We clean ventilation ducts in offices and hospitals, and hand tools leave dirt where nobody can reach or see.
We need a remotely controlled four-wheeled robot with nozzle arms that blasts, vacuums, disinfects and dries the duct.

1. Ten robots a year.
2. Our smallest ducts are level and 400 mm square. With everything that turns, the robot stays within 350 mm wide, 370 mm high and 650 mm long, hoses and cable apart.
3. No more than 15 kg. It is lifted by hand, with up to 200 N at one grip. A stuck robot is pulled out backwards with 200 N.
4. At least 6 m/min while dragging 40 N of hose and cable. It steers, and clears duct joints 5 mm high.
5. It will run into flanges at full drive: allow 100 N at the front. The wheels must not rub along a wall.
6. Our compressor gives 7 bar and 1,000 l/min. The hose ends in a valved DN 7.2 plug; the thread on the robot is G1/4. Proof pressure is 10.5 bar.
7. Disinfectant comes at 0.3 l/min and up to 5 bar in an 8 mm tube.
8. One screened eight-core cable carries 24 V, RS-485 and two video pairs. 55 W when running. Our stop button cuts the 24 V, and the robot's air must then stop too.
9. It takes up at least 0.4 l of dust before anyone must empty anything, which is done on site with hand tools.
10. The operator sees ahead and behind, in the dark.
11. Dust and wet mist stay out of the electrics. Static charge is led away.
12. Works cost about 6,000 euros each.
13. We are a sheet-metal and turning shop. There is no money for moulds or casting patterns, and one fitter assembles.

---

**Turning and pulling in a 400 mm duct**

I size the drive for the full 15 kg, or 147 N. A steering linkage would add joints in the dirt and need room for wheels to swing, so the robot steers by running its two sides at different speeds. That works best with a short, wide stance: wheelbase 164 mm, track 266 mm. With a friction of 0.8, the scrub moment is at most 0.8 × 147 × 0.082 = 9.6 N m. Over the track that is 36 N a side, 18 N a wheel. Hose drag adds 10 N, so a 100 mm wheel needs 28 N × 0.05 m = 1.4 N m.

One motor a side with a belt to both wheels would need 2.8 N m, and still two sealed axles. I take four equal 36 mm gear motors instead: 24 V, 1.6 N m at 22 rpm, which gives 6.9 m/min. They are 75 mm long and lie across the hull in pairs, with 24 mm between their plugs.

Each motor is a cartridge pushed into its axle tube from outside. A turned cup holds the motor, and a bearing housing plugs into the cup. With the robot on two wheels, 74 N acts 12 mm outside the outer of two 6000 bearings, whose centres are 8 mm apart. If the wheel also scrubs sideways with 0.8 × 74 = 59 N at 50 mm, that bearing sees (74 × 20 + 59 × 50) / 8 = 554 N, against a static rating of nearly 2 kN. The motor's flatted shaft drives a 10 mm stub axle through a milled socket.

The tread is a stock T5 timing belt, teeth outward, glued to a turned rim. A moulded tyre would need a mould for forty tyres a year, and the cost aim rules that out.

**55 watts, but plenty of air**

The wheel motors take 4 × 0.35 A × 24 V = 34 W. Valves, lamps and cameras use most of the rest, so there is no power for a suction fan or for motors on the nozzle arms. Air does both jobs. Six 1 mm jets in an ejector draw dust through the mouth, and the nozzle arms are spun by their own jets.

The jets' bores are set by the compressor. Five of 1.3 mm, two of 0.7 mm, six of 1 mm and two of 0.8 mm at the floor have 13.1 mm² together. At a little over 5 bar, each square millimetre passes about 70 l/min, so they use about 900 l/min. The disinfecting spinner has its own valve and runs in a separate pass.

The front rotor has four arms. Two blow against the turn, so that dirt is struck from both sides. With equal jets it would stand still, so that pair has the 0.7 mm bores. A 1.3 mm jet pushes with about 0.9 N on a lever of 67 mm; two of them, less the opposing pair, leave about 87 N mm. The rear rotor has three arms that all pull the same way.

Seal and bearings take an estimated 14 N mm, too little to hold the speed down, and I estimate that the rear arms yield at 1,800 rpm. A friction pad would wear and an oil damper could leak. I put a six-pole ring magnet on the shaft inside a copper sleeve, for about 1 N mm per rad/s. The front rotor then settles at (87 − 14) / 1 = 73 rad/s, or 700 rpm. The housing is 430 stainless and the shaft 420, because both must be magnetic.

**Where the dust goes**

A suction hose to the operator would add drag. A filter box behind the robot would add its own 198 mm to a length of 572 mm, and break the limit. So the box lies on the roof, with its lid 172 mm above the floor, well under the front rotor's top at 331 mm. Dust passes from the ejector through a short hose, a 28 mm tube along the keel and a second hose up to the bag. At 7 bar the air tries to push the ejector's inlet out with π/4 × (32² − 24²) × 0.7 = 246 N. Two M4 set screws in drilled dimples hold it: even the 369 N at proof pressure is only 21 MPa of shear in them.

**A frame that takes the knocks**

Two 12 mm square rails of duplex 1.4462 run along 339 mm of the robot and clamp the floor plate to the hull. They carry guide arms with a ball bearing as a roller at each corner, a crossbar at the stern for the recovery cord, and the deck in front, which is also the front grip.

- Lifting: 200 N at the deck's middle is 100 N a side, 65 mm ahead of the screw where rail and guide arm overlap. The rail there is 12 × 6 mm less an M4 hole, 48 mm³, so it sees at most 135 MPa. 304 yields at about 205. A hand at the deck's front edge, 54 mm further ahead, brings the same sum to 248 MPa, which would bend 304, and nothing keeps a hand off that edge. So rails and front guide arms are of duplex 1.4462, which yields at about 450 MPa but is slower to mill. A hand at that edge over one rail puts all 200 N on it: 200 × 119 / 48 = 496 MPa, so the lap needs a stronger section.
- Recovery: 200 N at the middle of a 140 mm span gives 7,000 N mm. The crossbar's notched section has 101 mm³: 69 MPa.
- Flange: 100 N at a front roller, 78 mm out from the rail, gives 57 MPa in the arm's halved end, even without help from the ejector's wings.

**Ten a year, without tooling**

Apart from the two circuit boards, every piece of our own is laser-cut, bent, sawn, turned or milled. The hull is 2 mm mild steel, welded and powder-coated. The hood is 1.5 mm aluminium, so that it lifts off easily. What stands in the mist uncoated is mostly stainless. Motors, bearings, seals, valves, fittings and cameras are bought.

**Keeping wet and dry apart**

The hood closes on foam all round. A drain valve in the keel lets out spilt disinfectant, and a relief vent in the stern lets out air that leaks inside. Three valves, closed at rest, sit on one manifold under the floor: suction with floor jets, the spinner's air, and rotors. When the 24 V goes, all three shut. The disinfectant has no shut-off valve in the robot, and stops with the pump in the operator's case. A 0.3 mm bleed empties the gallery once the hose is off. Disinfectant joins the spinner's air through a check valve.

Air runs in 8 mm tube, with 10 mm from the inlet to the manifold. Cables above the floor are tied to the tubes beside them, and none crosses a moving joint. The tether's screen is bolted to the left rail, to earth the frame, the antistatic hoses and the bag.

**Putting it together**

The hull is welded, the axle tubes are bored and the hull is coated. The four cartridges go in from outside. Manifold, valves and control board are built on the floor plate, which drops in as one unit before the rails. Then come the stern fittings, guide arms and inner tubes, the hood with its lamps and camera, the rear rotor, the filter box, ejector, deck and front rotors, and last the wheels. For a new bag, two screws free the lid, which slides forward and lifts. A motor comes out after its wheel and two radial screws.

**Check against the brief**

1. Ten a year: met; no piece needs a mould, pattern or die.
2. Size: met, 312 × 331 × 572 mm with the rotors turning, against 350 × 370 × 650.
3. Mass: estimated at 12 kg, to be weighed; nearer 14 would still pass. Recovery: met, at 69 MPa against 205. Lifting: met at the middle of the deck's front edge, at 248 MPa against 450, but missed over one rail, at 496, until the lap is strengthened.
4. Speed: met, 6.9 m/min against 6. Pulling 40 N at 12 kg needs a friction of 0.34, to be tested on dusty and wet sheet, as is steering. Joints: met for clearance, with 7.5 mm under the drain valve; climbing them with the hose in tow is to be tested.
5. Flange: met for the guide arms; the mouth is to be tested. Walls: met; with both rollers of a side on the wall, the nearer wheel stands off 2.7 mm.
6. Air: G1/4 and DN 7.2, met. The flow is estimated at 900 l/min, close to the limit, so it is to be tested, as is the proof pressure, once the makers of the parts rated at 10 bar allow 10.5.
7. Disinfectant: connection met, mist to be tested, as are blasting and drying with the rotors' air.
8. Power: estimated at 2.3 A, 55 W, which leaves no margin; the current must be measured, and the load cut if it is higher. With all wheels stalled it is 3.6 A, and the supply must bear that. Stop: met for every jet; the bleed still passes about 6 l/min until the hose is vented. A dump valve in the operator's case does that at the same stop: the hose runs through it, and without the 24 V it shuts off the compressor and opens the hose to the air.
9. Dust: room for about 0.45 l against 0.4, but not yet shown: 0.4 l fills nine tenths of the bag, which has only 0.05 m² of cloth. Suction is to be tested at that fill, and bag and box enlarged if it fails, as the bag already fills the box's width and height.
10. Sight: two cameras, thirty LEDs in front and a lamp behind; the picture is to be tested.
11. Sealing and earthing: to be tested. The bag is earthed through its spigot, the rear hose and the keel tube. Powder coat insulates, so the spigot is of 304, masked from the coat.
12. Cost: not costed; parts and hours must be added up against 6,000 euros. The belt treads, jet-driven rotors, four equal cartridges and lack of moulds serve it.
13. Trade: met for sheet metal and turning, but the limp edges of hood and filter lid must be brushed by hand. Rails, guide arms and manifold are milled and the union shafts ground, so the buyer must say who does that. Assembly by one fitter is to be tried.

The nozzle arms are unguarded and bear only 8 N at a tip. For the arms that stays open: each unscrews on its own, but the buyer must say whether that is enough or they need a guard. For the sake of hands and eyes, rotors and spinner get air only while the operator holds a button on the case. The control board shuts their valves once the button's signal has been missing for 0.2 s. The case's 24 V switch has a key that comes out only at off, and whoever handles the robot must first switch off and pull it.

The model that follows doesn't draw the operator's case, with its pump, button, key and dump valve. All four steps hold up the robot's release. Next:

1. Strengthen the lap, then hang 200 N from the deck's front edge over one rail.
2. Let go of the button, and time how long the rotors run on.
3. Measure the resistance from bag to left rail.
4. Press the stop button, and time how long the hose takes to vent.

design.py (build123d, millimetres) builds the pieces and their assembly, and ends with product, the parts list, where each made piece names the folder of its shop programs. Its other words: bodies: what moves as one, the first standing still; joins: how the copies of a body hold; joints: a tree, each at 0 in the pose drawn; rolls: how it runs on the floor; cables: drawn only; order: each copy with the way it comes from, and how far; show: about six seconds of the product at work; along: threaded on before the wire is fixed; yearly: how many are made in a year; spec: the ratings, loads, sizes and flows of such a product; turn: leaves its place by turning; drives: what moves each axis; tolerances: datums, sizes and fits that matter, by piece. Part 1 of 4:

FILE: design.py
"""It drives toward -y; its left side is +x."""
from math import acos, atan2, cos, degrees, hypot, pi, radians, sin, tan
from types import SimpleNamespace

from build123d import *


SIDES = (-1, 1)  # right, left
UP, DOWN, AHEAD, ASTERN, LEFT, RIGHT = (0, 0, 1), (0, 0, -1), (0, -1, 0), (0, 1, 0), (1, 0, 0), (-1, 0, 0)
ON_BASE = (Align.CENTER, Align.CENTER, Align.MIN)
UNDER_TOP = (Align.CENTER, Align.CENTER, Align.MAX)
PITCH = {3: 0.5, 4: 0.7, 5: 0.8, 6: 1}
CLEAR = {3: 3.4, 4: 4.5, 5: 5.5, 6: 6.6}
G18, G18_PITCH, G14, G14_PITCH = 9.73, 0.907, 13.16, 1.337  # ISO 228 pipe threads G1/8 and G1/4
SHEET = 1.5  # hood, filter tray and mouth; bent at a radius of one thickness
BAR = 12  # rails, guide arms and posts
EDGE_BREAK = 0.25  # on the open edges of hood and filter lid, which are too limp for the tumbler and are brushed by hand

# Wheels
WHEEL_D, WHEELBASE, TREAD_W = 100, 164, 20
AXLE_Z = WHEEL_D / 2
RIM_D, RIBS, RIB_H = 95.6, 61, 1.2  # the tread is a T5 x 305 toothed belt, teeth outward
WHEEL_PCD, WHEEL_CLOCK, WHEEL_TURNS = 44, 66, (0, 90)
DOME_D, DOME_H, PAD_D, PAD_H = 28, 2, 55, 0.6

# Drive cartridge; z runs outward from the gearbox's face
DRIVE_X = 90
MOTOR_D, GEARBOX_L, CAN_L, ENCODER_L = 36, 35, 31, 9
MOTOR_SHAFT_D, MOTOR_SHAFT_L, MOTOR_FLAT, MOTOR_PILOT, MOTOR_PCD = 8, 15, 3, 22, 28
AXLE_TUBE_D, AXLE_TUBE_BORE, AXLE_TUBE_END, FOOT_D, FOOT_FLAT = 45, 40, 29, 48, 22.6  # the foot's blend is cut back under the floor
FOOT_HOLE, FOOT_BORE, CARTRIDGE_STOP = 40, 37, -1.5  # each tube's pilot stands in the hull's side and is welded flush from inside; its bore is finished after that
CARTRIDGE_D, CUP_BORE, CUP_FLOOR, CUP_L = 39.9, 35, 4, 22
SET_SCREW_Z, CARTRIDGE_SCREW_Z = 8, 15
SPOT_D, SPOT_R, SEALING_RING = 10, 21.8, (4.2, 8, 1)  # seat and ring under each cartridge screw
AXLE_D, COLLAR_D, COUPLING_D, AXLE_END = 10, 15, 18, 50
B6000, B698, B625 = (10, 26, 8), (8, 19, 6), (5, 16, 5)  # bore, outside, width; all stainless. 6000 and 698 have seals that don't rub (2RZ) and light grease, 625 rubbing ones (2RS)
BEARING_Z = 19
CLIP_Z = BEARING_Z + 2 * B6000[2]
CLIP26 = SimpleNamespace(t=1.2, groove=27.2, slot=1.3, lug=4.7, back=2.8, gap=5.3, eye=2)  # DIN 472
CLIP19 = SimpleNamespace(t=1, groove=20, slot=1.1, lug=4.1, back=2.2, gap=4.5, eye=2)
SEAL_W, NOSE_D, NOSE_END = 7, 36, 44.5
CARTRIDGE_RING_Z = 25.3
KEY, KEY_L, KEY_Z, KEY_SEAT = 3, 10, 42, 1.8  # DIN 6885
FLANGE_D, FLANGE_Z, FLANGE_END, PILOT_D = 54, 45.5, 50.5, 20
WHEEL_Z, WHEEL_FACE = 33, 55

# Hull and floor
HULL_W, HULL_TOP, CHINE_Z, CHINE_X, KEEL_Z, KEEL_X = 155, 73, 22, 50, 9, 22
BOW_Y, STERN_Y, END_T = -123, 122, 2  # inner faces of the end plates
HULL_T = 2  # its sides carry the axle tubes
DUCT_D, DUCT_WALL, DUCT_Z = 28, 1.5, 27
SPIGOT_L, SPIGOT_SEAT, BEAD_L = 14, 26.6, 2.2  # every hose goes over a bead as large as the duct, onto a seat behind it
DUCT_FROM, DUCT_TO = BOW_Y - END_T - SPIGOT_L, STERN_Y + END_T + SPIGOT_L
DRAIN, DRAIN_STEM, DRAIN_HOLE, DRAIN_PCD, DRAIN_D = (11, 0), 3, 2.5, 10, 15  # an umbrella valve in the keel lets spilt disinfectant out
STERN_SEAM_X, STERN_SEAM = 57, (0.8, 0.3)  # the seams of the stern's middle panel are engraved in one plate
NUT_BAR_L, NUT_BAR_T, HOOD_BAR_T, NUT_PITCH, NUT_Y = 240, 4, 6, 112, -1
FLOOR_T = 3
FLOOR_TOP = HULL_TOP + FLOOR_T
WINDOW_W, WINDOW_L = 98, 98  # the floor's opening round the valves

# The hood closes on closed-cell foam all round: along its sides, across its front and over the stern plate
GASKET_T, GASKET_GAP, HOOD_SPACER = 3, 2, (4.3, 7)  # as cut, and as the spacers leave it
DAM_T, DAM_SQUEEZE, DAM_TOP, TAPE_W = 6, 1.5, 96, 9
TUBE_SEAL_W, TUBE_SEAL_BORE = 21, 6

# Hood
HOOD_W, HOOD_FRONT, HOOD_REAR, HOOD_BOTTOM, HOOD_TOP = 230, -135, 137, 75, 137
INSIDE_X = HOOD_W / 2 - SHEET - 0.4
HOOD_BAR_X = HOOD_W / 2 - SHEET - BAR / 2
HOOD_BAR_ENDS = HOOD_FRONT + SHEET + DAM_T - NUT_Y, STERN_Y - 6 - NUT_Y  # with tubes and hose pulled, the hood lifts 8, slides 5 astern from under the deck, and comes off
CLINCH = {3: (4.2, 6.3, 1.5), 4: (5.4, 7.9, 2)}  # hole, body and height of the clinch nuts

# Rails and guide arms
RAIL_X, RAIL_FRONT, RAIL_REAR, LAP_L, LAP_SCREW_Y = 70, -153, 186, 30, -129
RAIL_TOP = FLOOR_TOP + BAR
ARM_SPLAY, ARM_SCREW_AT = 26.5, 38
FRONT_ROLLER, REAR_ROLLER = (148, -254), (140, 173)
FORK_H, FORK_SLOT, FORK_L, FORK_RAMP, FORK_THROAT, SHIM_T = 15, 6, 8, 14, 11, 0.5
ROLLER_Z = RAIL_TOP - FORK_H / 2
REAR_FOOT, REAR_TAPER = 24, 34
CROSSBAR_T, TOW_NOTCH = 8, 8
ARM_PLATE_T, REAR_SCREW_X = 6, 84
BLOCK_L = 22
EARTH_Y = 90  # the earth lead's own screw, in the left rail

# Deck and posts
DECK_W, DECK_FRONT, DECK_REAR, DECK_TOP, DECK_T = 160, -248, -140, 182, 4
DECK_UNDER = DECK_TOP - DECK_T
FRONT_POST, REAR_POST = (61, -201), (RAIL_X, RAIL_FRONT + BAR / 2)

# Suction mouth and ejector; the ejector's z runs astern from the mouth's neck
MOUTH_W, MOUTH_H, MOUTH_Y, MOUTH_SIDE, NECK_W, NECK_Y, SUCTION_Z = 128, 38, -306, 14, 46, -268, 62
MESH_PITCH, MESH_WIRE = 3.5, 1
NECK_BORE, EJECTOR_D, EJECTOR_FROM, EJECTOR_TO = 24, 46, 26, 66
EJECTOR_MOUTH, EJECTOR_BORE, THROAT_D, EJECTOR_SCREW_Z, EJECTOR_STEP, EJECTOR_RING_Z, EJECTOR_PORT_Z = 34, 32, 24, 32, 37, 42, 57
NOSE_BORE, NOSE_NECK, NOSE_L, EJECTOR_JET, EJECTOR_JETS, EJECTOR_PCD = 17, 19.5, 4, 1, 6, 20.8
WING_T, WING_X, WING_REAR, WING_SHOULDER, WING_FRONT, WING_NOTCH = 4, 100, -176, -197, -240, (52, -220)
WING_TOP = SUCTION_Z + WING_T / 2
DIMPLE_D, DIMPLE_DEPTH, LAND_PLAY = 4.2, 2, 0.2  # two set screws stand in dimples against 250 N of air, and keep the mouth level; the play takes up the pull of the wings' welds
HOSE_D, HOSE_BORE, HOSE_PITCH, HOSE_RIB, HOSE_GAP = 33, 26, 4, 2, 0.5  # it is stretched over its spigots
FRONT_HOSE_BEND, FRONT_HOSE_LEAD, REAR_HOSE_BEND = 26, 18, 30
REAR_HOSE_LEADS, REAR_HOSE_CORNERS = (34, 73), [(-105, 202, 210), (-31, 153, 80)]  # where its straight runs would meet

# Filter box
BOX_W, BOX_FRONT, BOX_REAR, BOX_H, BOX_EAR = 110, -112, 86, 34, 10
VENT_D, VENT_PITCH, VENT_COUNT, VENT_FIRST, VENT_ROWS = 6, 14, 13, 73, (10, 20.5)
LID_T, LID_LIP, LID_VENT_D, LID_COLUMNS, LID_PITCH = 1, 9, 5, 8, 12
LID_NOTCH_Y, LID_NOTCH_W, LID_GAP = 67, 7, 0.2  # its bends rest on the tray's walls
LID_PLAY = 0.4  # inside each lip: room for both powder coats and for the bends' scatter
LID_SCREW, LID_TILT, LID_SLIDE = (-81, BOX_H - 4.5), 3.2, 21  # with both screws out, the lid's front lifts over the elbows and it draws forward
LID_TAB_W, LID_TAB_H, LID_STUD_Z = 32, 12, 28.5  # the lid's rear tab slides onto a stud
BAG_T, BAG_FRONT, BAG_SHOULDER, BAG_REAR, BAG_NECK_D, BAG_NECK_IN = 0.5, -109.5, (35, -94), 58, 17, 3  # it reaches the front wall, so it can't be blown off its spigot
BAG_W, BAG_BOTTOM, BAG_TOP, NET_T, NET_HOOPS = 102, 3.6, 32, 2, 11  # a net holds it off the sheet, so that all its 0.05 m2 breathe
BOX_SCREWS = [(s * x, y) for x, y in ((58, 92), (42, -100)) for s in SIDES]
SPIGOT_X, SPIGOT_Z, SPIGOT_TILT, SPIGOT_IN, SPIGOT_LAND = -35, 17.8, 8, 10, 3.5

# Rotary unions
# The two large ones are governed by eddy currents: a six-pole magnet on the shaft turns in a copper sleeve, between a shaft and a housing of magnetic stainless steel, and brakes with about 1 N mm s.
# Against that, and 14 N mm of seal and bearings, the jets' 80 to 90 N mm turn the front rotor at 600 to 700 rpm, and 90 to 100 N mm the rear one at 700 to 800. Its arms would yield at 1,800
MAGNET, MAGNET_Z, SLEEVE, SLEEVE_Z = (10, 20, 10), 23, (20.6, 24, 12.5), 22  # bore, outside, width
# rooms: diameter and start of each bore between the air seal and the bearings; seats: the same along the shaft, from its hard, ground tail on; key: the hexagon socket that holds the shaft while its hub is tightened
UNION = SimpleNamespace(steps=[(44, 27), (36, 48), (32, 56)], length=56, bevel=1, cap_d=38, cap_disc=32, cap_thread=20, cap_l=10, seal=(8, 14, 4), seal_z=13, bearing=B6000, bearing_z=35,
                        rooms=[(12.5, 18.5), (SLEEVE[1], SLEEVE_Z)], seats=[(MAGNET[0] - 0.05, MAGNET_Z - 1), (13, MAGNET_Z + MAGNET[2])],
                        clip=CLIP26, boss=14.5, bore=5.1, key=5, shaft_end=61, weep=(2.5, 225, 20))
SPINNER = SimpleNamespace(steps=[(31, 35)], length=35, bevel=2.5, cap_d=25, cap_disc=22, cap_thread=16, cap_l=7, seal=(6, 12, 4), seal_z=10, bearing=B698, bearing_z=19.5,
                          rooms=[(16, 16)], seats=[(11, 17)], clip=CLIP19, boss=11, bore=3.1, key=3, shaft_end=41, weep=(2, 270, 17.5))
CAP_FLANGE, CAP_BOSS, CAP_FLATS, CAP_NECK, CAP_CORD, CAP_PITCH, SHAFT_PITCH = 2.5, 5, 16, 2, 1.5, 1, 1
UNION_FLAT, SADDLE_AT, SADDLE_SCREWS, SADDLE_W, SADDLE_T, SADDLE_TOP = 21, 15, 9, 18, 2, 16
FRONT_UNION, REAR_UNION, SPINNER_AT = (0, -223, 218), (0, 92, 180), (0, -204, 147)
FRONT_SADDLE = SimpleNamespace(h=FRONT_UNION[2] - UNION_FLAT - DECK_TOP, half=43, screw=35)
REAR_SADDLE = SimpleNamespace(h=REAR_UNION[2] - UNION_FLAT - HOOD_TOP, half=52, screw=45)
HANGERS, HANGER_L, WASHER_M4 = (13, 27), 25, (4.3, 9, 0.8)  # along the spinner's housing

# Rotors. The arms are no handles: 8 N at a tip is all that they bear, and each unscrews on its own
ARM_D, ARM_PITCH = 5, 0.5
HUB_FLATS, HUB_D, HUB_END, ARM_PLANE, FRONT_TURN, BRAKE_ROLL = 20, 24, 74, 65, 75, 165  # the brake tips lean ahead, and stay 7 behind the mouth
FRONT_ARM = SimpleNamespace(d=ARM_D, wall=1, start=5, straight=65, radius=22, bend=55, end=8)
NUT_FLATS, NUT_L, NUT_THREAD = 8, 19, 8
REAR_HUB_D, REAR_HUB_END, REAR_ROOT, REAR_LEAN, REAR_ROLL, REAR_TURN = 32, 79, 10, 27, 85, 108
REAR_ARM = SimpleNamespace(d=ARM_D, wall=1, start=-5, straight=78, radius=20, bend=52, end=9)
TIP_D, TIP_FLATS, TIP_HEX, TIP_NECK, TIP_L, TIP_NOSE, TIP_GRIP = 8, 7, 11, 15, 28, 3.6, 5
DRIVE_JET, BRAKE_JET = 1.3, 0.7  # two of the front arms bend against the turn, and have the smaller jets
HEAD_NECK, HEAD_FROM, HEAD_END, HEAD_D, LUG_W, LUG_R, SPINNER_TURN = 16, 62, 73, 20, 9, 16, 98
SPINNER_ARM = SimpleNamespace(d=3, wall=0.7, start=11, straight=15, radius=12, bend=45, end=6)

# Cameras and lamps
SURROUND_W, SURROUND_H, SURROUND_T, SURROUND_Z, SURROUND_BEVEL = 126, 68, 8, 103, 4
SIGHT_W, SIGHT_H, PANE_T, PANE_LAP = 102, 46, 3, 3
SURROUND_SCREWS = [(s * 58.5, t * 16) for s in SIDES for t in SIDES]
LAMP_W, LAMP_H, LAMP_SPACER, LAMP_SPACER_D, BOARD_T = 125, 46, 8, 6, 1.6
LED_X, LED_PITCH, LED_GRID = 39.5, (7.5, 8.8), (3, 5)
LEDS = [(s * (LED_X + (i - 1) * LED_PITCH[0]), (j - 2) * LED_PITCH[1]) for s in SIDES for i in range(LED_GRID[0]) for j in range(LED_GRID[1])]
PLATE_W, PLATE_H, PLATE_T, LENS_D, LENS_UP = 54, 44, 8, 38, 1.5
PLATE_SCREWS = [(s * 22.5, t * 17.5) for s in SIDES for t in SIDES]
CAMERA_W, CAMERA_L, BARREL_D, BARREL_L, BARREL_PITCH = 22, 14, 12, 8, 0.5  # S-mount barrel
BARREL_FLAT, BARREL_PLAY = 5.3, 0.1  # a camera doesn't turn: its barrel stands in a D hole, and lens hood or ring is its nut
REAR_CAMERA, REAR_LAMP, SOCKET, RELIEF = (28, 101), (37, 121), (0, 99), (-37, 105)  # x and z on the stern
LIQUID_INLET = (-19, 123)
RELIEF_THREAD, RELIEF_BORE, RELIEF_D, RELIEF_H = 20, 16, 24, 6  # it lets the air of a leak out of the hood
BOARD_W, BOARD_L, BOARD_Y, STANDOFF_L = 116, 58, -78, 10
BOARD_SCREWS = [(s * (BOARD_W / 2 - 4), t * (BOARD_L / 2 - 4)) for s in SIDES for t in SIDES]
PLUGS = {"supply": (-43, 22.5), "front right": (-26, 24), "rear right": (-8.5, 24), "rear left": (8.5, 24), "front left": (26, 24), "bus": (42, 24),
         "rear lamp": (-43, -24), "front lamp": (-33, -24), "suction": (-23, -24), "disinfectant": (-13, -24), "rotors": (-3, -24), "front camera": (33, -24), "rear camera": (43, -24)}  # on the control board

# Air and liquid
# With 7 bar at the coupling and rotors and suction on, 900 l/min flow: the gallery has 6.0 bar, the ejector 5.5 and the rotors' jets 5.2 (5.8 with the suction off).
# The sockets of the push-in fittings: the tube stops that far from a fitting's middle or seat, and the body ends at leg; the collar stands 3 further out
LINE = SimpleNamespace(tube=8, bore=6, bend=20, stop=5, leg=19, d=13.5, flats=14, thread=G18, stud=6)
MAIN = SimpleNamespace(tube=10, bore=7.5, bend=28, stop=3, leg=21, d=16.8, flats=17, thread=G14, stud=7)  # from the inlet to the manifold
ELBOW_RISE, ELBOW_FLATS = 15, 13
MANIFOLD_L, MANIFOLD_W, MANIFOLD_H = 124, 50, 25
VALVES, VALVE_PORT, VALVE_SEAT, VALVE_SCREW, SUPPLY_X = (-23, 5, 33), 7, 6, 11, -48  # suction, disinfectant (the spinner's air), rotors
FEED_LEVEL, OUTLET_LEVEL, FEED_D, OUTLET_D, SUPPLY_D = -18, -8, 8.5, 6.5, 8  # galleries under the manifold's top
BLEED = 0.3  # in the gallery's plug: an uncoupled robot is without pressure in seconds
# Air through the orifice turns the spinner (13 N mm against 5.5 of seal and bearings, about 6,000 rpm) and atomises the disinfectant, 0.3 l/min from the case's pump, which joins it through the check valve.
ORIFICE, CHECK_VALVE, CHECK_VALVE_DEPTH = (5, 5, 1.3), (6, 8, 2), 10.5  # thread, length, bore
MANIFOLD_SCREWS = [(s * 55, t * 17) for s in SIDES for t in SIDES]
INLET, INLET_D, INLET_L = (-53, 56), 18, 14
INLET_HEAD, INLET_HEAD_L, INLET_FLAT, INLET_PORT_Y = 25, 21, 9, 110  # inside the hull
JET_AT, JET_L, FLOOR_JET_D, BULKHEAD_D, BULKHEAD_FLATS = (90, 112), 44, 0.8, 14, 17
SIDE_ELBOW, LINK_Z, LINK_SPLAY, LINK_L, CROSS_DIP = (66, -103), 165, 14, 45, 8
RISER_Y, RISER_LEAN, RISER_L = -173, 8, 64  # it leans to pass the spinner's tube
REAR_ELBOW_X, EJECTOR_ELBOW = 65, (-88, -150, 60)
EJECTOR_DROP, TUBE_LEVEL, SUPPLY_LEVEL, TEE = -106, 108, 127, (VALVES[0] + VALVE_PORT, 85, 111)


def polar(r, angle):
    return r * cos(radians(angle)), r * sin(radians(angle))


def frame(origin, z_dir=UP, x_dir=None):
    return Location(Plane(origin=origin, z_dir=z_dir, x_dir=x_dir))


def contour(corners):
    """Lines and arcs (start, end, radius) through corners (x, y) or (x, y, c): c > 0 chamfers the corner, c < 0 rounds it. An arc that turns left has a positive radius."""
    points, out = [Vector(c[0], c[1]) for c in corners], []
    here = points[0]
    for before, corner, after, given in zip(points, points[1:], points[2:], corners[1:]):
        size = given[2] if len(given) > 2 else 0
        u, v = (corner - before).normalized(), (after - corner).normalized()
        back = size if size >= 0 else -size * tan(acos(u.dot(v)) / 2)
        out += [(here, corner - u * back, 0), (corner - u * back, corner + v * back, 0 if size >= 0 else -size if u.cross(v).Z > 0 else size)]
        here = corner + v * back
    return [((a.X, a.Y), (b.X, b.Y), r) for a, b, r in [*out, (here, points[-1], 0)] if (a - b).length > 1e-6]


def shape(corners, plane=Plane.XY):
    """The closed sketch through these corners."""
    with BuildSketch(plane) as sketch:
        with BuildLine():
            for a, b, r in contour([*corners, corners[0]]):
                RadiusArc(a, b, -r) if r else Line(a, b)
        make_face()
    return sketch.sketch


def radii(corners):
    return [(c[0] / 2, *c[1:]) for c in corners]


def section(outside, inside=()):
    """Half the section of a turned piece. Both lists run toward +z, with corners (diameter, z) or (diameter, z, chamfer)."""
    inside = inside or [(0, outside[0][1]), (0, outside[-1][1])]
    back = [c for c in inside[::-1] if c[:2] not in (outside[0][:2], outside[-1][:2])]
    return shape(radii([((inside[0][0] + outside[0][0]) / 2, outside[0][1]), *outside, *back]), Plane.XZ)


def strip(middle, t, plane=Plane.XY):
    """The section of bent sheet along its middle line."""
    points = [Vector(*p) for p in middle]
    ways = [(b - a).normalized() for a, b in zip(points, points[1:])]
    sides = []
    for side in SIDES:
        row = []
        for p, u, v in zip(points, [ways[0], *ways], [*ways, ways[-1]]):
            q = p + Vector(-(u + v).Y, (u + v).X) * (side * t / 2 / (1 + u.dot(v)))
            turn = u.cross(v).Z * side
            row.append((q.X, q.Y, 0 if abs(turn) < 1e-6 else -t if turn > 0 else -2 * t))
        sides.append(row)
    return shape(sides[0] + sides[1][::-1], plane)


def hole(at, along, d, depth, **more):
    return dict(at=tuple(at), along=tuple(along), d=d, depth=depth, **more)


def tapped(at, along, size, length, pitch=None, depth=None):
    """A thread of that length, in a hole drilled three pitches deeper."""
    pitch = pitch or PITCH[size]
    return hole(at, along, round(size - pitch, 1), depth or round(length + 3 * pitch, 1), tap=size, tap_depth=length, pitch=pitch)


def sunk(at, along, size, depth):
    """For an ISO 10642 screw."""
    return hole(at, along, CLEAR[size], depth, countersink=round(2.24 * size, 2))


def drills(holes):
    """What the drills, taps and countersinks take away."""
    cutters = []
    for h in holes:
        plane, r = Plane(origin=h["at"], z_dir=h["along"]), h["d"] / 2
        cutters += [Solid.make_cylinder(r, h["depth"], plane), Solid.make_cone(r, 0, r * tan(radians(31)), plane.offset(h["depth"]))]
        if "tap" in h:
            cutters.append(Solid.make_cylinder(h["tap"] / 2, h["tap_depth"], plane))
        if "countersink" in h:
            cutters.append(Solid.make_cone(h["countersink"] / 2, 0, h["countersink"] / 2, plane))
    return cutters


def point(d):
    """The length of a drill's point."""
    return d / 2 * tan(radians(31))


def inward(r, angle, z):
    """Where a radial hole starts, and its direction."""
    return (*polar(r, angle), z), (*polar(-1, angle), 0)


def radial(r, angle, z):
    return frame((*polar(r, angle), z), (*polar(1, angle), 0))


# ---- Hull, floor and hood

def hull_line(inset=0.0):
    """The hull's section, that far inside its skin."""
    slope = atan2(CHINE_Z - KEEL_Z, CHINE_X - KEEL_X)
    shift = inset * tan(slope / 2)
    half = [(KEEL_X - shift, KEEL_Z + inset), (CHINE_X - shift, CHINE_Z + inset), (HULL_W / 2 - inset, CHINE_Z + inset), (HULL_W / 2 - inset, HULL_TOP)]
    return [(-x, z) for x, z in half[::-1]] + half


def make_hull():
    with BuildPart() as hull:
        extrude(strip(hull_line(HULL_T / 2), HULL_T, Plane.XZ.offset(-STERN_Y)), amount=STERN_Y - BOW_Y, dir=AHEAD)
        with Locations(*[(0, s * WHEELBASE / 2, AXLE_Z) for s in SIDES]):
            Cylinder(FOOT_HOLE / 2, HOOD_W, rotation=(0, 90, 0), mode=Mode.SUBTRACT)
        with BuildSketch(Plane.XY.offset(KEEL_Z)):
            with Locations(DRAIN):
                Circle(DRAIN_STEM / 2)
                with PolarLocations(DRAIN_PCD / 2, 4, 45):
                    Circle(DRAIN_HOLE / 2)
        extrude(amount=HULL_T, mode=Mode.SUBTRACT)
    return hull.part


def hull_outline():
    line = hull_line()
    return [line[0], *[(*p, -2 * HULL_T) for p in line[1:-1]], line[-1]]


def make_bow_plate():
    with BuildPart() as plate:
        extrude(shape(hull_outline()), amount=END_T, dir=UP)
        with Locations((0, DUCT_Z)):
            Hole(DUCT_D / 2 + 0.15)
    return plate.part


def barrel_hole():
    with BuildSketch() as sketch:
        Circle(BARREL_D / 2 + BARREL_PLAY)
        with Locations((BARREL_FLAT + BARREL_PLAY, 0)):
            Rectangle(BARREL_D, BARREL_D, align=(Align.MIN, Align.CENTER), mode=Mode.SUBTRACT)
    return sketch.sketch


STERN_SEAM_ENDS = FLOOR_TOP, HOOD_TOP - SHEET - GASKET_GAP - 1


def make_stern_plate():
    half, top = HOOD_W / 2 - SHEET - GASKET_GAP, HOOD_TOP - SHEET - GASKET_GAP
    with BuildPart() as plate:
        extrude(shape([*hull_outline(), (half, HULL_TOP), (half, top, -1), (-half, top, -1), (-half, HULL_TOP)]), amount=END_T, dir=UP)
        with BuildSketch():
            for at, d in (((0, DUCT_Z), DUCT_D), (INLET, INLET_D), (REAR_LAMP, 6), (SOCKET, 16), (RELIEF, RELIEF_THREAD), (LIQUID_INLET, BULKHEAD_D)):
                with Locations(at):
                    Circle(d / 2 + 0.15)
            with Locations(*[(s * RAIL_X, FLOOR_TOP + BAR / 2) for s in SIDES]):
                Rectangle(BAR + 1, BAR + 1)
            with Locations(REAR_CAMERA):
                add(barrel_hole())
        extrude(amount=END_T, mode=Mode.SUBTRACT)
        with Locations(*[(s * STERN_SEAM_X, STERN_SEAM_ENDS[0]) for s in SIDES]):
            Box(STERN_SEAM[0], STERN_SEAM_ENDS[1] - STERN_SEAM_ENDS[0], STERN_SEAM[1], align=(Align.CENTER, Align.MIN, Align.MIN), mode=Mode.SUBTRACT)
    return plate.part


def spigot(root, end):
    """Corners of a hose's seat and bead, in the order of rising z."""
    bead = end - BEAD_L if end > root else end + BEAD_L
    corners = [(SPIGOT_SEAT, root), (SPIGOT_SEAT, bead), (DUCT_D, bead), (DUCT_D, end, 0.6)]
    return corners if end > root else corners[::-1]


def duct(start, first, last, end):
    """The profiles of a tube with a spigot at each end; between first and last it is left as sold."""
    return [*spigot(first, start), (DUCT_D, first), (DUCT_D, last), *spigot(last, end)], [(DUCT_D - 2 * DUCT_WALL, z) for z in (start, end)]


KEEL_TUBE = duct(0, SPIGOT_L, DUCT_TO - DUCT_FROM - SPIGOT_L, DUCT_TO - DUCT_FROM)


def make_keel_tube():
    with BuildPart() as tube:
        revolve(section(*KEEL_TUBE), Axis.Z)
    return tube.part


def make_drain_valve():
    with BuildPart() as valve:
        revolve(section([(6, -1.5), (DRAIN_D, -0.5), (DRAIN_D, 0), (DRAIN_STEM + 0.1, 0), (DRAIN_STEM + 0.1, HULL_T), (DRAIN_STEM + 0.9, HULL_T), (2, HULL_T + 3)]), Axis.Z)
    return valve.part


def make_relief_vent():
    with BuildPart() as vent:  # its diaphragm isn't drawn
        revolve(section([(RELIEF_THREAD, -9, 0.8), (RELIEF_THREAD, 0), (RELIEF_D, 0), (RELIEF_D, RELIEF_H, -1.5)], [(RELIEF_BORE, -9), (RELIEF_BORE, RELIEF_H - 2), (0, RELIEF_H - 2), (0, RELIEF_H)]), Axis.Z)
        with Locations(*[Pos(0, 0, RELIEF_H / 2 - 0.6) * Rot(0, 0, 60 * k) for k in range(3)]):
            Box(2 * RELIEF_D, 7, 3, mode=Mode.SUBTRACT)
    return vent.part


def bar_holes(t):
    return [tapped((0, k * NUT_PITCH, t), DOWN, 4, t + 1.5) for k in (-1, 0, 1)]


def bar_outline(front, rear, half=BAR / 2):
    return shape([(-half, front), (half, front), (half, rear), (-half, rear)])


def make_bar(t, *outline):
    with BuildPart() as bar:
        extrude(bar_outline(*outline), amount=t, dir=UP)
        add(drills(bar_holes(t)), mode=Mode.SUBTRACT)
    return bar.part


def make_nut_bar():
    return make_bar(NUT_BAR_T, -NUT_BAR_L / 2, NUT_BAR_L / 2, HULL_W / 2 - HULL_T - RAIL_X)


def make_hood_bar():
    return make_bar(HOOD_BAR_T, *HOOD_BAR_ENDS)


def make_hood_gasket():
    with BuildPart() as gasket:
        extrude(bar_outline(*HOOD_BAR_ENDS), amount=GASKET_T, dir=UP)
        with GridLocations(0, NUT_PITCH, 1, 3):
            Hole(HOOD_SPACER[1] / 2)
    return gasket.part


def make_front_gasket():
    """It stands behind the hood's front wall, and presses on the floor and round the rails."""
    foot, sill, side, notch, over = FLOOR_TOP - DAM_SQUEEZE, SURROUND_Z - SIGHT_H / 2, HOOD_W / 2 - SHEET, (BAR - DAM_SQUEEZE) / 2, RAIL_TOP - DAM_SQUEEZE
    half = [(RAIL_X - notch, foot), (RAIL_X - notch, over), (RAIL_X + notch, over), (RAIL_X + notch, foot), (side, foot), (side, DAM_TOP, -3), (SIGHT_W / 2 + 1, DAM_TOP, -3), (SIGHT_W / 2 + 1, sill, -1)]
    with BuildPart() as gasket:
        extrude(shape(half + [(-c[0], *c[1:]) for c in half[::-1]]), amount=DAM_T, dir=UP)
        with Locations(*[(x, SURROUND_Z + z) for x, z in SURROUND_SCREWS if z < 0]):
            Hole(LAMP_SPACER_D / 2)
    return gasket.part


def make_stern_gasket():
    x, z = HOOD_W / 2 - SHEET, HOOD_TOP - SHEET
    half = [(x - GASKET_T, z - GASKET_T), (x - GASKET_T, HOOD_BOTTOM), (x, HOOD_BOTTOM), (x, z, -SHEET)]
    with BuildPart() as tape:
        extrude(shape(half + [(-c[0], *c[1:]) for c in half[::-1]]), amount=TAPE_W, dir=UP)
    return tape.part


def make_tube_seal():
    with BuildPart() as seal:
        with BuildSketch():
            RectangleRounded(TUBE_SEAL_W, TUBE_SEAL_W, 6)
            Circle(TUBE_SEAL_BORE / 2, mode=Mode.SUBTRACT)
        extrude(amount=DAM_T)
    return seal.part


INLET_BACK, INLET_PORT_Z = -END_T - INLET_HEAD_L, INLET_PORT_Y - STERN_Y - END_T
INLET_PIPE = ([(INLET_HEAD, INLET_BACK, 0.5), (INLET_HEAD, -END_T), (INLET_D, -END_T), (INLET_D, INLET_L, 0.5), (11, INLET_L), (11, INLET_L + 2.5), (G14, INLET_L + 2.5), (G14, INLET_L + 10, 1)],
              [(0, INLET_BACK), (0, INLET_PORT_Z - point(SUPPLY_D)), (SUPPLY_D, INLET_PORT_Z), (SUPPLY_D, INLET_L + 10)])
INLET_HOLES = [tapped((0, -INLET_FLAT, INLET_PORT_Z), (0, 1, 0), G14, MAIN.stud + 2.5, G14_PITCH, INLET_FLAT + 4.5)]


def make_inlet_pipe():
    with BuildPart() as pipe:
        revolve(section(*INLET_PIPE), Axis.Z)
        with Locations((0, -INLET_FLAT - 5, INLET_BACK)):  # seat for the fitting
            Box(INLET_HEAD, 10, INLET_HEAD_L, align=ON_BASE, mode=Mode.SUBTRACT)
        add(drills(INLET_HOLES), mode=Mode.SUBTRACT)
    return pipe.part


FLOOR_HOLES = [tapped((x, BOARD_Y + y, FLOOR_T), DOWN, 3, FLOOR_T + 1.5) for x, y in BOARD_SCREWS]


def make_floor_plate():
    front, rear = HOOD_FRONT + SHEET + 0.3, STERN_Y - 0.2
    with BuildPart() as floor:
        with BuildSketch():
            with Locations((0, (front + rear) / 2)):
                RectangleRounded(2 * INSIDE_X, rear - front, 2)
            RectangleRounded(WINDOW_W, WINDOW_L, 5, mode=Mode.SUBTRACT)
            with Locations((SUPPLY_X + 5, 0)):
                SlotCenterToCenter(10, MAIN.flats + 5, mode=Mode.SUBTRACT)
            with Locations(*[(s * x, NUT_Y + k * NUT_PITCH) for s in SIDES for x in (RAIL_X, HOOD_BAR_X) for k in (-1, 0, 1)], *MANIFOLD_SCREWS):
                Circle(CLEAR[4] / 2 + 0.15, mode=Mode.SUBTRACT)
            with Locations(*[(s * JET_AT[0], JET_AT[1]) for s in SIDES]):
                Circle(BULKHEAD_D / 2 + 0.15, mode=Mode.SUBTRACT)
            with Locations((INLET[0], INLET_PORT_Y)):
                Circle(MAIN.d / 2 + 1, mode=Mode.SUBTRACT)
            with Locations((EJECTOR_ELBOW[0], EJECTOR_DROP)):
                Circle(7.5, mode=Mode.SUBTRACT)
        extrude(amount=FLOOR_T)
        add(drills(FLOOR_HOLES), mode=Mode.SUBTRACT)
    return floor.part


REAR_FEED_Y = REAR_UNION[1] - CAP_BOSS - ELBOW_RISE
REAR_SADDLE_SCREWS = [(s * REAR_SADDLE.screw, REAR_UNION[1] + SADDLE_AT) for s in SIDES]
HOOD_TUBES = [*[(s * SIDE_ELBOW[0], SIDE_ELBOW[1]) for s in SIDES], (REAR_ELBOW_X, REAR_FEED_Y)]


def make_hood(edge_break=EDGE_BREAK):
    x, z, y, bend = (HOOD_W - SHEET) / 2, HOOD_TOP - SHEET / 2, HOOD_FRONT + SHEET / 2, 2 * SHEET
    wall = HOOD_TOP - bend - HOOD_BOTTOM
    with BuildPart() as hood:
        extrude(strip([(-x, HOOD_BOTTOM), (-x, z), (x, z), (x, HOOD_BOTTOM)], SHEET, Plane.XZ.offset(-HOOD_REAR)), amount=HOOD_REAR - HOOD_FRONT - bend, dir=AHEAD)
        extrude(strip([(y, HOOD_BOTTOM), (y, z), (y + 10, z)], SHEET, Plane.YZ), amount=HOOD_W / 2 - bend, both=True)
        with Locations(*[(s * x, HOOD_FRONT + bend / 2, HOOD_BOTTOM) for s in SIDES]):  # the sides close the front corners
            Box(SHEET, bend, wall - 1, align=ON_BASE)
        with Locations((0, y, HOOD_BOTTOM)):
            Box(2 * INSIDE_X, SHEET, wall - 1, align=ON_BASE)
        with BuildSketch(Plane.XZ.offset(-HOOD_FRONT)):
            with Locations((0, SURROUND_Z)):
                RectangleRounded(SIGHT_W, SIGHT_H, 3)
                with Locations(*SURROUND_SCREWS):
                    Circle(CLEAR[3] / 2)
            with Locations(*[(s * RAIL_X, FLOOR_TOP) for s in SIDES]):
                Rectangle(BAR + 2, 2 * BAR + 2)
        extrude(amount=-SHEET, mode=Mode.SUBTRACT)
        with BuildSketch(Plane.XY.offset(HOOD_TOP)):
            with Locations(*BOX_SCREWS, *REAR_SADDLE_SCREWS):
                Circle(CLINCH[4][0] / 2)
            with Locations(*HOOD_TUBES):
                Circle(LINE.tube / 2 + 0.75)
        extrude(amount=-SHEET, mode=Mode.SUBTRACT)
        if edge_break:
            rim = hood.edges().group_by(Axis.Z)[0] + hood.edges().group_by(Axis.Y)[-1]
            corners = hood.edges().filter_by(Axis.Z).group_by(Axis.Y)[0].filter_by(lambda edge: abs(edge.center().X) > HOOD_W / 2 - bend)
            chamfer((rim + corners).filter_by(lambda edge: edge.length > SHEET + 0.1), edge_break)
    return hood.part


# ---- Wheel drives

CARTRIDGE_ANGLES = (90, 270)
TUBE_FOOT = HULL_W / 2 - DRIVE_X
AXLE_TUBE = ([(FOOT_HOLE - 0.2, TUBE_FOOT - HULL_T, 0.3), (FOOT_HOLE - 0.2, TUBE_FOOT), (FOOT_D, TUBE_FOOT), (FOOT_D, TUBE_FOOT + 0.5), (AXLE_TUBE_D, TUBE_FOOT + 2.5, -4), (AXLE_TUBE_D, AXLE_TUBE_END, 0.4)],
             [(FOOT_BORE, TUBE_FOOT - HULL_T), (FOOT_BORE, CARTRIDGE_STOP, 0.8), (AXLE_TUBE_BORE, CARTRIDGE_STOP), (AXLE_TUBE_BORE, AXLE_TUBE_END - 2), (AXLE_TUBE_BORE + 1.4, AXLE_TUBE_END)])
AXLE_TUBE_HOLES = [hole(*inward(SPOT_R, a, CARTRIDGE_SCREW_Z), CLEAR[4], 4) for a in CARTRIDGE_ANGLES]


def make_axle_tube():
    with BuildPart() as tube:
        revolve(section(*AXLE_TUBE), Axis.Z)
        with Locations(*[radial(SPOT_R, a, CARTRIDGE_SCREW_Z) for a in CARTRIDGE_ANGLES]):
            Cylinder(SPOT_D / 2, 2, align=ON_BASE, mode=Mode.SUBTRACT)
        with Locations((FOOT_FLAT + 2, 0, TUBE_FOOT)):
            Box(4, FOOT_D, 10, mode=Mode.SUBTRACT)
        add(drills(AXLE_TUBE_HOLES), mode=Mode.SUBTRACT)
    return tube.part


MOTOR_SCREWS = [polar(MOTOR_PCD / 2, 45 + 90 * k) for k in range(4)]
MOTOR_CUP = ([(CARTRIDGE_D, 0, 0.8), (CARTRIDGE_D, CUP_L, 0.4)], [(MOTOR_PILOT + 0.05, 0, 0.4), (MOTOR_PILOT + 0.05, CUP_FLOOR), (CUP_BORE, CUP_FLOOR), (CUP_BORE, CUP_L, 0.5)])
MOTOR_CUP_HOLES = [*[hole((*p, 0), UP, CLEAR[3], CUP_FLOOR + 1) for p in MOTOR_SCREWS],
                   *[hole(*inward(CARTRIDGE_D / 2, a, CARTRIDGE_SCREW_Z), CLEAR[4], 4) for a in CARTRIDGE_ANGLES],
                   *[hole(*inward(CARTRIDGE_D / 2, a, SET_SCREW_Z), 5, 4) for a in WHEEL_TURNS]]  # for the set screw's key


def make_motor_cup():
    with BuildPart() as cup:
        revolve(section(*MOTOR_CUP), Axis.Z)
        add(drills(MOTOR_CUP_HOLES), mode=Mode.SUBTRACT)
    return cup.part


def groove(d, floor, z, width):
    """Corners of a groove that starts at z."""
    return [(d, z), (floor, z), (floor, z + width), (d, z + width)]


SPIGOT_FROM = CARTRIDGE_SCREW_Z - 4
BEARING_HOUSING = ([(CUP_BORE - 0.04, SPIGOT_FROM, 0.5), (CUP_BORE - 0.04, CUP_L), (CARTRIDGE_D, CUP_L), *groove(CARTRIDGE_D, 36.7, CARTRIDGE_RING_Z - 1.35, 2.7), (CARTRIDGE_D, AXLE_TUBE_END),
                    (AXLE_TUBE_D, AXLE_TUBE_END), (AXLE_TUBE_D, AXLE_TUBE_END + 3, 0.5), (NOSE_D, AXLE_TUBE_END + 3), (NOSE_D, NOSE_END, 0.5)],
                   [(22, SPIGOT_FROM), (22, BEARING_Z), (B6000[1], BEARING_Z), *groove(B6000[1], CLIP26.groove, CLIP_Z, CLIP26.slot), (B6000[1], NOSE_END, 0.6)])
BEARING_HOUSING_HOLES = [tapped(*inward(CUP_BORE / 2, a, CARTRIDGE_SCREW_Z), 4, 8) for a in CARTRIDGE_ANGLES]


def make_bearing_housing():
    with BuildPart() as housing:
        revolve(section(*BEARING_HOUSING), Axis.Z)
        add(drills(BEARING_HOUSING_HOLES), mode=Mode.SUBTRACT)
    return housing.part


AXLE_FROM, SOCKET_END = CUP_FLOOR + 0.5, MOTOR_SHAFT_L + 1
AXLE = [(COUPLING_D, AXLE_FROM, 0.4), (COUPLING_D, BEARING_Z - 2, 0.4), (COLLAR_D, BEARING_Z - 2), (COLLAR_D, BEARING_Z), (AXLE_D, BEARING_Z), (AXLE_D, AXLE_END, 0.5)]
AXLE_HOLES = [tapped(*inward(COUPLING_D / 2, 0, SET_SCREW_Z), 4, 7.2, depth=8.5), tapped((0, 0, AXLE_END), DOWN, 4, 10)]


def axle_socket():
    """It fits the motor shaft's round and flat, and so takes the torque; the set screw only takes up the play."""
    r, face = MOTOR_SHAFT_D / 2 + 0.02, MOTOR_FLAT + 0.02
    with BuildSketch() as outline:
        with BuildLine():
            FilletPolyline((0, -r), (face, -r), (face, r), (0, r), radius=1.6)
            ThreePointArc((0, r), (-r, 0), (0, -r))
        make_face()
    return outline.sketch


def make_axle():
    with BuildPart() as axle:
        revolve(section(AXLE), Axis.Z)
        extrude(axle_socket(), amount=SOCKET_END, dir=UP, mode=Mode.SUBTRACT)
        add(drills(AXLE_HOLES), mode=Mode.SUBTRACT)
        with BuildSketch(Plane.YZ.offset(AXLE_D / 2 - KEY_SEAT)):
            with Locations((0, KEY_Z)):
                SlotOverall(KEY_L, KEY, rotation=90)
        extrude(amount=KEY, mode=Mode.SUBTRACT)
    return axle.part


WHEEL_SCREWS = [polar(WHEEL_PCD / 2, WHEEL_CLOCK + 120 * k) for k in range(3)]
KEYWAY_TO = AXLE_D / 2 + 1.4
WHEEL_HUB = ([(COLLAR_D, CLIP_Z, 0.6), (COLLAR_D, FLANGE_Z), (FLANGE_D, FLANGE_Z, 0.4), (FLANGE_D, FLANGE_END, 0.4), (PILOT_D - 0.05, FLANGE_END), (PILOT_D - 0.05, FLANGE_END + 3, 0.5)],
             [(AXLE_D + 0.02, CLIP_Z, 0.3), (AXLE_D + 0.02, FLANGE_END), (14, FLANGE_END), (14, FLANGE_END + 3)])
WHEEL_HUB_HOLES = [tapped((*p, FLANGE_END), DOWN, 4, 6.5) for p in WHEEL_SCREWS]


def make_wheel_hub():
    with BuildPart() as hub:
        revolve(section(*WHEEL_HUB), Axis.Z)
        with Locations((KEYWAY_TO / 2, 0, CLIP_Z)):
            Box(KEYWAY_TO, KEY, FLANGE_END - CLIP_Z, align=ON_BASE, mode=Mode.SUBTRACT)
        add(drills(WHEEL_HUB_HOLES), mode=Mode.SUBTRACT)
    return hub.part


WHEEL = ([(RIM_D, WHEEL_Z, 0.6), (RIM_D, WHEEL_FACE - PAD_H, -1.4), (PAD_D + 3, WHEEL_FACE - PAD_H), (PAD_D, WHEEL_FACE), (DOME_D, WHEEL_FACE),
          (DOME_D - 3, WHEEL_FACE + 0.6 * DOME_H, -3), (DOME_D / 3, WHEEL_FACE + DOME_H, -45), (0, WHEEL_FACE + DOME_H)],
         [(FLANGE_D + 2, WHEEL_Z, 0.5), (FLANGE_D + 2, FLANGE_END), (PILOT_D, FLANGE_END, 0.3), (PILOT_D, FLANGE_END + 3.7), (0, FLANGE_END + 3.7)])
WHEEL_HOLES = [sunk((*p, WHEEL_FACE), DOWN, 4, 7) for p in WHEEL_SCREWS]


def make_wheel():
    with BuildPart() as wheel:
        revolve(section(*WHEEL), Axis.Z)
        add(drills(WHEEL_HOLES), mode=Mode.SUBTRACT)
    return wheel.part


def make_tread():
    root, pitch = WHEEL_D / 2 - RIB_H, 360 / RIBS
    with BuildPart() as tread:
        with BuildSketch():
            Polygon(*[polar(r, (k + f) * pitch) for k in range(RIBS) for r, f in ((root, -0.3), (WHEEL_D / 2, -0.2), (WHEEL_D / 2, 0.2), (root, 0.3))], align=None)
            Circle(RIM_D / 2, mode=Mode.SUBTRACT)
        extrude(amount=TREAD_W)
    return tread.part


MOTOR_END = -GEARBOX_L - CAN_L - ENCODER_L


def make_gear_motor():
    with BuildPart() as motor:
        revolve(section([(30, MOTOR_END, 1), (30, MOTOR_END + ENCODER_L), (MOTOR_D - 1, MOTOR_END + ENCODER_L, -1), (MOTOR_D - 1, -GEARBOX_L), (MOTOR_D, -GEARBOX_L), (MOTOR_D, 0, 0.4),
                         (MOTOR_PILOT, 0), (MOTOR_PILOT, 2.5)], [(0, MOTOR_END), (0, -7), (MOTOR_SHAFT_D + 0.1, -7), (MOTOR_SHAFT_D + 0.1, 2.5)]), Axis.Z)
        with Locations(*MOTOR_SCREWS):
            Cylinder(1.5, 14, mode=Mode.SUBTRACT)
        with Locations((7, 0, MOTOR_END)):  # five-way plug
            Box(5, 13, 3, align=UNDER_TOP)
    return motor.part


def make_motor_shaft():
    with BuildPart() as shaft:
        revolve(section([(MOTOR_SHAFT_D, -7), (MOTOR_SHAFT_D, MOTOR_SHAFT_L, 0.4)]), Axis.Z)
        with Locations((MOTOR_FLAT + 1, 0, MOTOR_SHAFT_L)):
            Box(2, MOTOR_SHAFT_D, 11, align=UNDER_TOP, mode=Mode.SUBTRACT)
    return shaft.part


# ---- Rails, guide arms and the front frame

RAIL_HOLES = [*[hole((0, NUT_Y + k * NUT_PITCH, BAR), DOWN, CLEAR[4], BAR + 1) for k in (-1, 0, 1)], hole((0, REAR_ROLLER[1] - 4, BAR), DOWN, CLEAR[4], BAR + 1),
              hole((0, REAR_POST[1], BAR / 2), DOWN, CLEAR[4], BAR / 2 + 1), tapped((0, LAP_SCREW_Y, BAR / 2), DOWN, 4, BAR / 2 + 1.5), tapped((0, RAIL_REAR, BAR / 2), AHEAD, 4, 9.5),
              tapped((0, EARTH_Y, BAR), DOWN, 4, 8, depth=9.5)]


def rail_blank():
    shoulder = RAIL_FRONT + LAP_L + 0.4  # of the half lap for the guide arm
    with BuildPart() as rail:
        extrude(shape([(RAIL_FRONT, 0), (RAIL_REAR, 0), (RAIL_REAR, BAR), (shoulder, BAR), (shoulder, BAR / 2), (RAIL_FRONT, BAR / 2)], Plane.YZ), amount=BAR / 2, both=True)
    return rail.part


def make_rail():
    with BuildPart() as rail:
        add(rail_blank())
        add(drills(RAIL_HOLES), mode=Mode.SUBTRACT)
    return rail.part


ARM_SCREW = (RAIL_X + ARM_SCREW_AT * sin(radians(ARM_SPLAY)), RAIL_FRONT - ARM_SCREW_AT * cos(radians(ARM_SPLAY)))


def fork_holes(x, y):
    return [hole((x, y, 0), DOWN, 5.1, FORK_H / 2), tapped((x, y, -FORK_H), UP, 5, FORK_H / 2 - 1, depth=FORK_H / 2 + 0.3)]


def fork_cuts(x, y):
    """The slot for the roller at x, y, and the metal that comes off the arm's underside up to the fork."""
    with BuildPart() as cuts:
        extrude(shape([(0, -BAR), (x - FORK_L - FORK_RAMP, -BAR), (x - FORK_L, -FORK_H), (0, -FORK_H)], Plane.XZ.offset(-y)), amount=150, both=True)
        with Locations((x, y, -FORK_H / 2)):
            Box(2 * FORK_THROAT, 2 * BAR, FORK_SLOT)
    return cuts.part


def front_arm_holes(side):
    return [*fork_holes(side * FRONT_ROLLER[0], FRONT_ROLLER[1]), hole((side * ARM_SCREW[0], ARM_SCREW[1], 0), DOWN, CLEAR[5], BAR + 1),
            hole((side * RAIL_X, REAR_POST[1], 0), DOWN, CLEAR[4], BAR / 2 + 1), sunk((side * RAIL_X, LAP_SCREW_Y, 0), DOWN, 4, BAR / 2 + 1)]


def front_arm_blank():
    (x, y), h = FRONT_ROLLER, BAR / 2
    knee = RAIL_X + (RAIL_FRONT - y) * tan(radians(ARM_SPLAY))
    a, b = h * tan(radians(ARM_SPLAY / 2)), h * tan(radians(45 - ARM_SPLAY / 2))
    with BuildPart() as arm:
        extrude(shape([(RAIL_X + h, RAIL_FRONT + LAP_L), (RAIL_X - h, RAIL_FRONT + LAP_L), (RAIL_X - h, RAIL_FRONT - a, -5), (knee - b, y - h, -2), (x + h, y - h, -h), (x + h, y + h, -h),
                       (knee + b, y + h, -3), (RAIL_X + h, RAIL_FRONT + a, -5)]), amount=FORK_H, dir=DOWN)
    return arm.part


def make_left_guide_arm():
    with BuildPart() as arm:
        add(front_arm_blank())
        add(fork_cuts(*FRONT_ROLLER), mode=Mode.SUBTRACT)
        with Locations((RAIL_X, RAIL_FRONT + LAP_L / 2, -BAR)):
            Box(2 * BAR, LAP_L + 0.4, BAR, mode=Mode.SUBTRACT)
        add(drills(front_arm_holes(1)), mode=Mode.SUBTRACT)
    return arm.part


def make_right_guide_arm():
    with BuildPart() as arm:
        add(make_left_guide_arm())
        mirror(about=Plane.YZ, mode=Mode.REPLACE)
    return arm.part


REAR_ARM_HOLES = [*fork_holes(REAR_ROLLER[0], 0), hole((REAR_SCREW_X, 0, 0), DOWN, CLEAR[4], BAR + 1)]


def rear_arm_blank():
    root, x, h = RAIL_X + BAR / 2, REAR_ROLLER[0], BAR / 2
    with BuildPart() as arm:
        extrude(shape([(root, -REAR_FOOT / 2), (root + REAR_TAPER, -h, -40), (x + h, -h, -h), (x + h, h, -h), (root + REAR_TAPER, h, -40), (root, REAR_FOOT / 2)]), amount=FORK_H, dir=DOWN)
    return arm.part


def make_rear_guide_arm():
    with BuildPart() as arm:
        add(rear_arm_blank())
        add(fork_cuts(REAR_ROLLER[0], 0), mode=Mode.SUBTRACT)
        add(drills(REAR_ARM_HOLES), mode=Mode.SUBTRACT)
    return arm.part


ARM_PLATE_SPAN = hypot(REAR_SCREW_X - RAIL_X, 4)
ARM_PLATE_HOLES = [tapped((s * ARM_PLATE_SPAN / 2, 0, ARM_PLATE_T), DOWN, 4, ARM_PLATE_T + 1.5) for s in SIDES]

def make_arm_plate():
    with BuildPart() as plate:
        with BuildSketch():
            RectangleRounded(ARM_PLATE_SPAN + BAR, 16, 3)
        extrude(amount=ARM_PLATE_T)
        add(drills(ARM_PLATE_HOLES), mode=Mode.SUBTRACT)
    return plate.part


CROSSBAR_HOLES = [sunk((s * RAIL_X, 0, CROSSBAR_T), DOWN, 4, CROSSBAR_T + 1) for s in SIDES]


def make_crossbar():
    with BuildPart() as bar:
        with BuildSketch():
            Rectangle(2 * RAIL_X + BAR, BAR)
            with Locations((0, BAR / 2 + 1.5)):  # seat of the recovery cord
                Circle(TOW_NOTCH / 2, mode=Mode.SUBTRACT)
        extrude(amount=CROSSBAR_T)
        add(drills(CROSSBAR_HOLES), mode=Mode.SUBTRACT)
    return bar.part


BLOCK_HOLES = [hole((0, 0, BAR), DOWN, CLEAR[5], BAR + 1)]


def make_arm_block():
    with BuildPart() as block:
        Box(BAR, BLOCK_L, BAR, align=ON_BASE)
        add(drills(BLOCK_HOLES), mode=Mode.SUBTRACT)
    return block.part


FRONT_POST_L, REAR_POST_L = DECK_UNDER - WING_TOP, DECK_UNDER - RAIL_TOP


def post_holes(length):
    return [tapped((0, 0, 0), UP, 4, 10), tapped((0, 0, length), DOWN, 4, 10)]


def make_post(length):
    with BuildPart() as post:
        Box(BAR, BAR, length, align=ON_BASE)
        add(drills(post_holes(length)), mode=Mode.SUBTRACT)
    return post.part


def make_front_post():
    return make_post(FRONT_POST_L)


def make_rear_post():
    return make_post(REAR_POST_L)


POSTS = [(s * x, y) for x, y in (FRONT_POST, REAR_POST) for s in SIDES]
FRONT_SADDLE_SCREWS = [(s * FRONT_SADDLE.screw, FRONT_UNION[1] - SADDLE_AT) for s in SIDES]
DECK_HOLES = [tapped((*p, DECK_T), DOWN, 4, DECK_T + 1.5) for p in FRONT_SADDLE_SCREWS]


def make_deck():
    with BuildPart() as deck:
        with BuildSketch():
            with Locations((0, (DECK_FRONT + DECK_REAR) / 2)):
                RectangleRounded(DECK_W, DECK_REAR - DECK_FRONT, 3)
            with Locations(*POSTS):
                Circle(CLEAR[4] / 2 + 0.15, mode=Mode.SUBTRACT)
            with Locations(*[(0, SPINNER_AT[1] - z) for z in HANGERS]):
                Circle(CLEAR[4] / 2, mode=Mode.SUBTRACT)
            with Locations(((FRONT_UNION[2] - DECK_TOP + DECK_T / 2) * tan(radians(RISER_LEAN)), RISER_Y)):
                Circle(LINE.tube / 2 + 1, mode=Mode.SUBTRACT)
        extrude(amount=DECK_T)
        add(drills(DECK_HOLES), mode=Mode.SUBTRACT)
    return deck.part


def make_frame_wing():
    root, (x, y) = EJECTOR_D / 2, WING_NOTCH
    with BuildPart() as wing:
        extrude(shape([(root, y), (root, WING_FRONT), (root + 7, WING_FRONT), (WING_X, WING_SHOULDER, -2), (WING_X, WING_REAR, -2), (x, WING_REAR, -2), (x, y, -6)]), amount=WING_T / 2, both=True)
        with Locations(FRONT_POST):
            Hole(CLEAR[4] / 2 + 0.15)
        with Locations(ARM_SCREW):
            Hole(CLEAR[5] / 2 + 0.25)
    return wing.part


# ---- Suction: mouth, ejector, hoses and filter box

def mouth_line(inset=0.0):
    slope = atan2(NECK_Y - MOUTH_Y - MOUTH_SIDE, (MOUTH_W - NECK_W) / 2)
    half = [(MOUTH_W / 2 - inset, MOUTH_Y), (MOUTH_W / 2 - inset, MOUTH_Y + MOUTH_SIDE - inset * tan(pi / 4 - slope / 2)), (NECK_W / 2 - inset * tan(slope / 2), NECK_Y - inset)]
    return half + [(-x, y) for x, y in half[::-1]]


def make_mouth_wall():
    with BuildPart() as wall:
        extrude(strip(mouth_line(SHEET / 2), SHEET), amount=MOUTH_H / 2 - SHEET, both=True)
        with Locations((0, NECK_Y)):
            Cylinder(NECK_BORE / 2, 4 * SHEET, rotation=(90, 0, 0), mode=Mode.SUBTRACT)
    return wall.part


def make_mouth_plate():
    line = mouth_line()
    with BuildPart() as plate:
        extrude(shape([line[0], *[(*p, -2 * SHEET) for p in line[1:-1]], line[-1]]), amount=SHEET, dir=UP)
    return plate.part


def make_mesh():  # the woven wires lie in one plane
    w, h = MOUTH_W - 2 * SHEET, MOUTH_H - 2 * SHEET
    gap = Wire.make_rect(MESH_PITCH - MESH_WIRE, MESH_PITCH - MESH_WIRE)
    cloth = Face(Wire.make_rect(w, h), [place * gap for place in GridLocations(MESH_PITCH, MESH_PITCH, int(w / MESH_PITCH), int(h / MESH_PITCH))])
    with BuildPart() as mesh:
        extrude(cloth, amount=MESH_WIRE, dir=UP, clean=False)
    return mesh.part


# The air leaves six drilled jets in the inlet's nose, and draws the dust after it. The nose sits in the body's throat, well clear of the wings' welds.
FRONT_LAND, REAR_LAND, NOSE_Z = EJECTOR_MOUTH - LAND_PLAY, EJECTOR_BORE - LAND_PLAY, EJECTOR_TO - NOSE_L
EJECTOR_INLET = ([(MOUTH_H, 0), (MOUTH_H, EJECTOR_FROM, 0.5), (FRONT_LAND, EJECTOR_FROM), (FRONT_LAND, EJECTOR_STEP - 0.5, 0.4), (REAR_LAND, EJECTOR_STEP - 0.5),
                  *groove(REAR_LAND, 28.8, EJECTOR_RING_Z - 1.35, 2.7), (REAR_LAND, 46, 0.6), (NOSE_NECK, 46), (NOSE_NECK, NOSE_Z), (THROAT_D - 0.02, NOSE_Z), (THROAT_D - 0.02, EJECTOR_TO, 0.3)],
                 [(NECK_BORE, 0), (NECK_BORE, 4), (NOSE_BORE, 24), (NOSE_BORE, EJECTOR_TO)])
EJECTOR_BODY = ([(EJECTOR_D, EJECTOR_FROM, 1.5), (EJECTOR_D, EJECTOR_TO, 1), *spigot(EJECTOR_TO, EJECTOR_TO + SPIGOT_L)],
                [(EJECTOR_MOUTH, EJECTOR_FROM, 0.8), (EJECTOR_MOUTH, EJECTOR_STEP), (EJECTOR_BORE, EJECTOR_STEP + 2), (EJECTOR_BORE, EJECTOR_TO - 3), (THROAT_D, EJECTOR_TO - 3, 0.4), (THROAT_D, EJECTOR_TO + SPIGOT_L)])
EJECTOR_SCREW_ANGLES = (225, 315)
EJECTOR_HOLES = [tapped(*inward(EJECTOR_D / 2, 0, EJECTOR_PORT_Z), G18, 10, G18_PITCH), *[tapped(*inward(EJECTOR_D / 2, a, EJECTOR_SCREW_Z), 4, 9) for a in EJECTOR_SCREW_ANGLES]]
EJECTOR_INLET_HOLES = [*[hole((*polar(EJECTOR_PCD / 2, 360 * (k + 0.5) / EJECTOR_JETS), EJECTOR_TO), DOWN, EJECTOR_JET, NOSE_L + 0.5) for k in range(EJECTOR_JETS)],
                       *[hole(*inward(FRONT_LAND / 2, a, EJECTOR_SCREW_Z), DIMPLE_D, DIMPLE_DEPTH) for a in EJECTOR_SCREW_ANGLES]]
EJECTOR_SCREW_TIP = FRONT_LAND / 2 - DIMPLE_DEPTH - point(DIMPLE_D - 3.1)


def make_ejector_inlet():
    with BuildPart() as inlet:
        revolve(section(*EJECTOR_INLET), Axis.Z)
        add(drills(EJECTOR_INLET_HOLES), mode=Mode.SUBTRACT)
    return inlet.part


def make_ejector_body():
    with BuildPart() as body:
        revolve(section(*EJECTOR_BODY), Axis.Z)
        add(drills(EJECTOR_HOLES), mode=Mode.SUBTRACT)
    return body.part
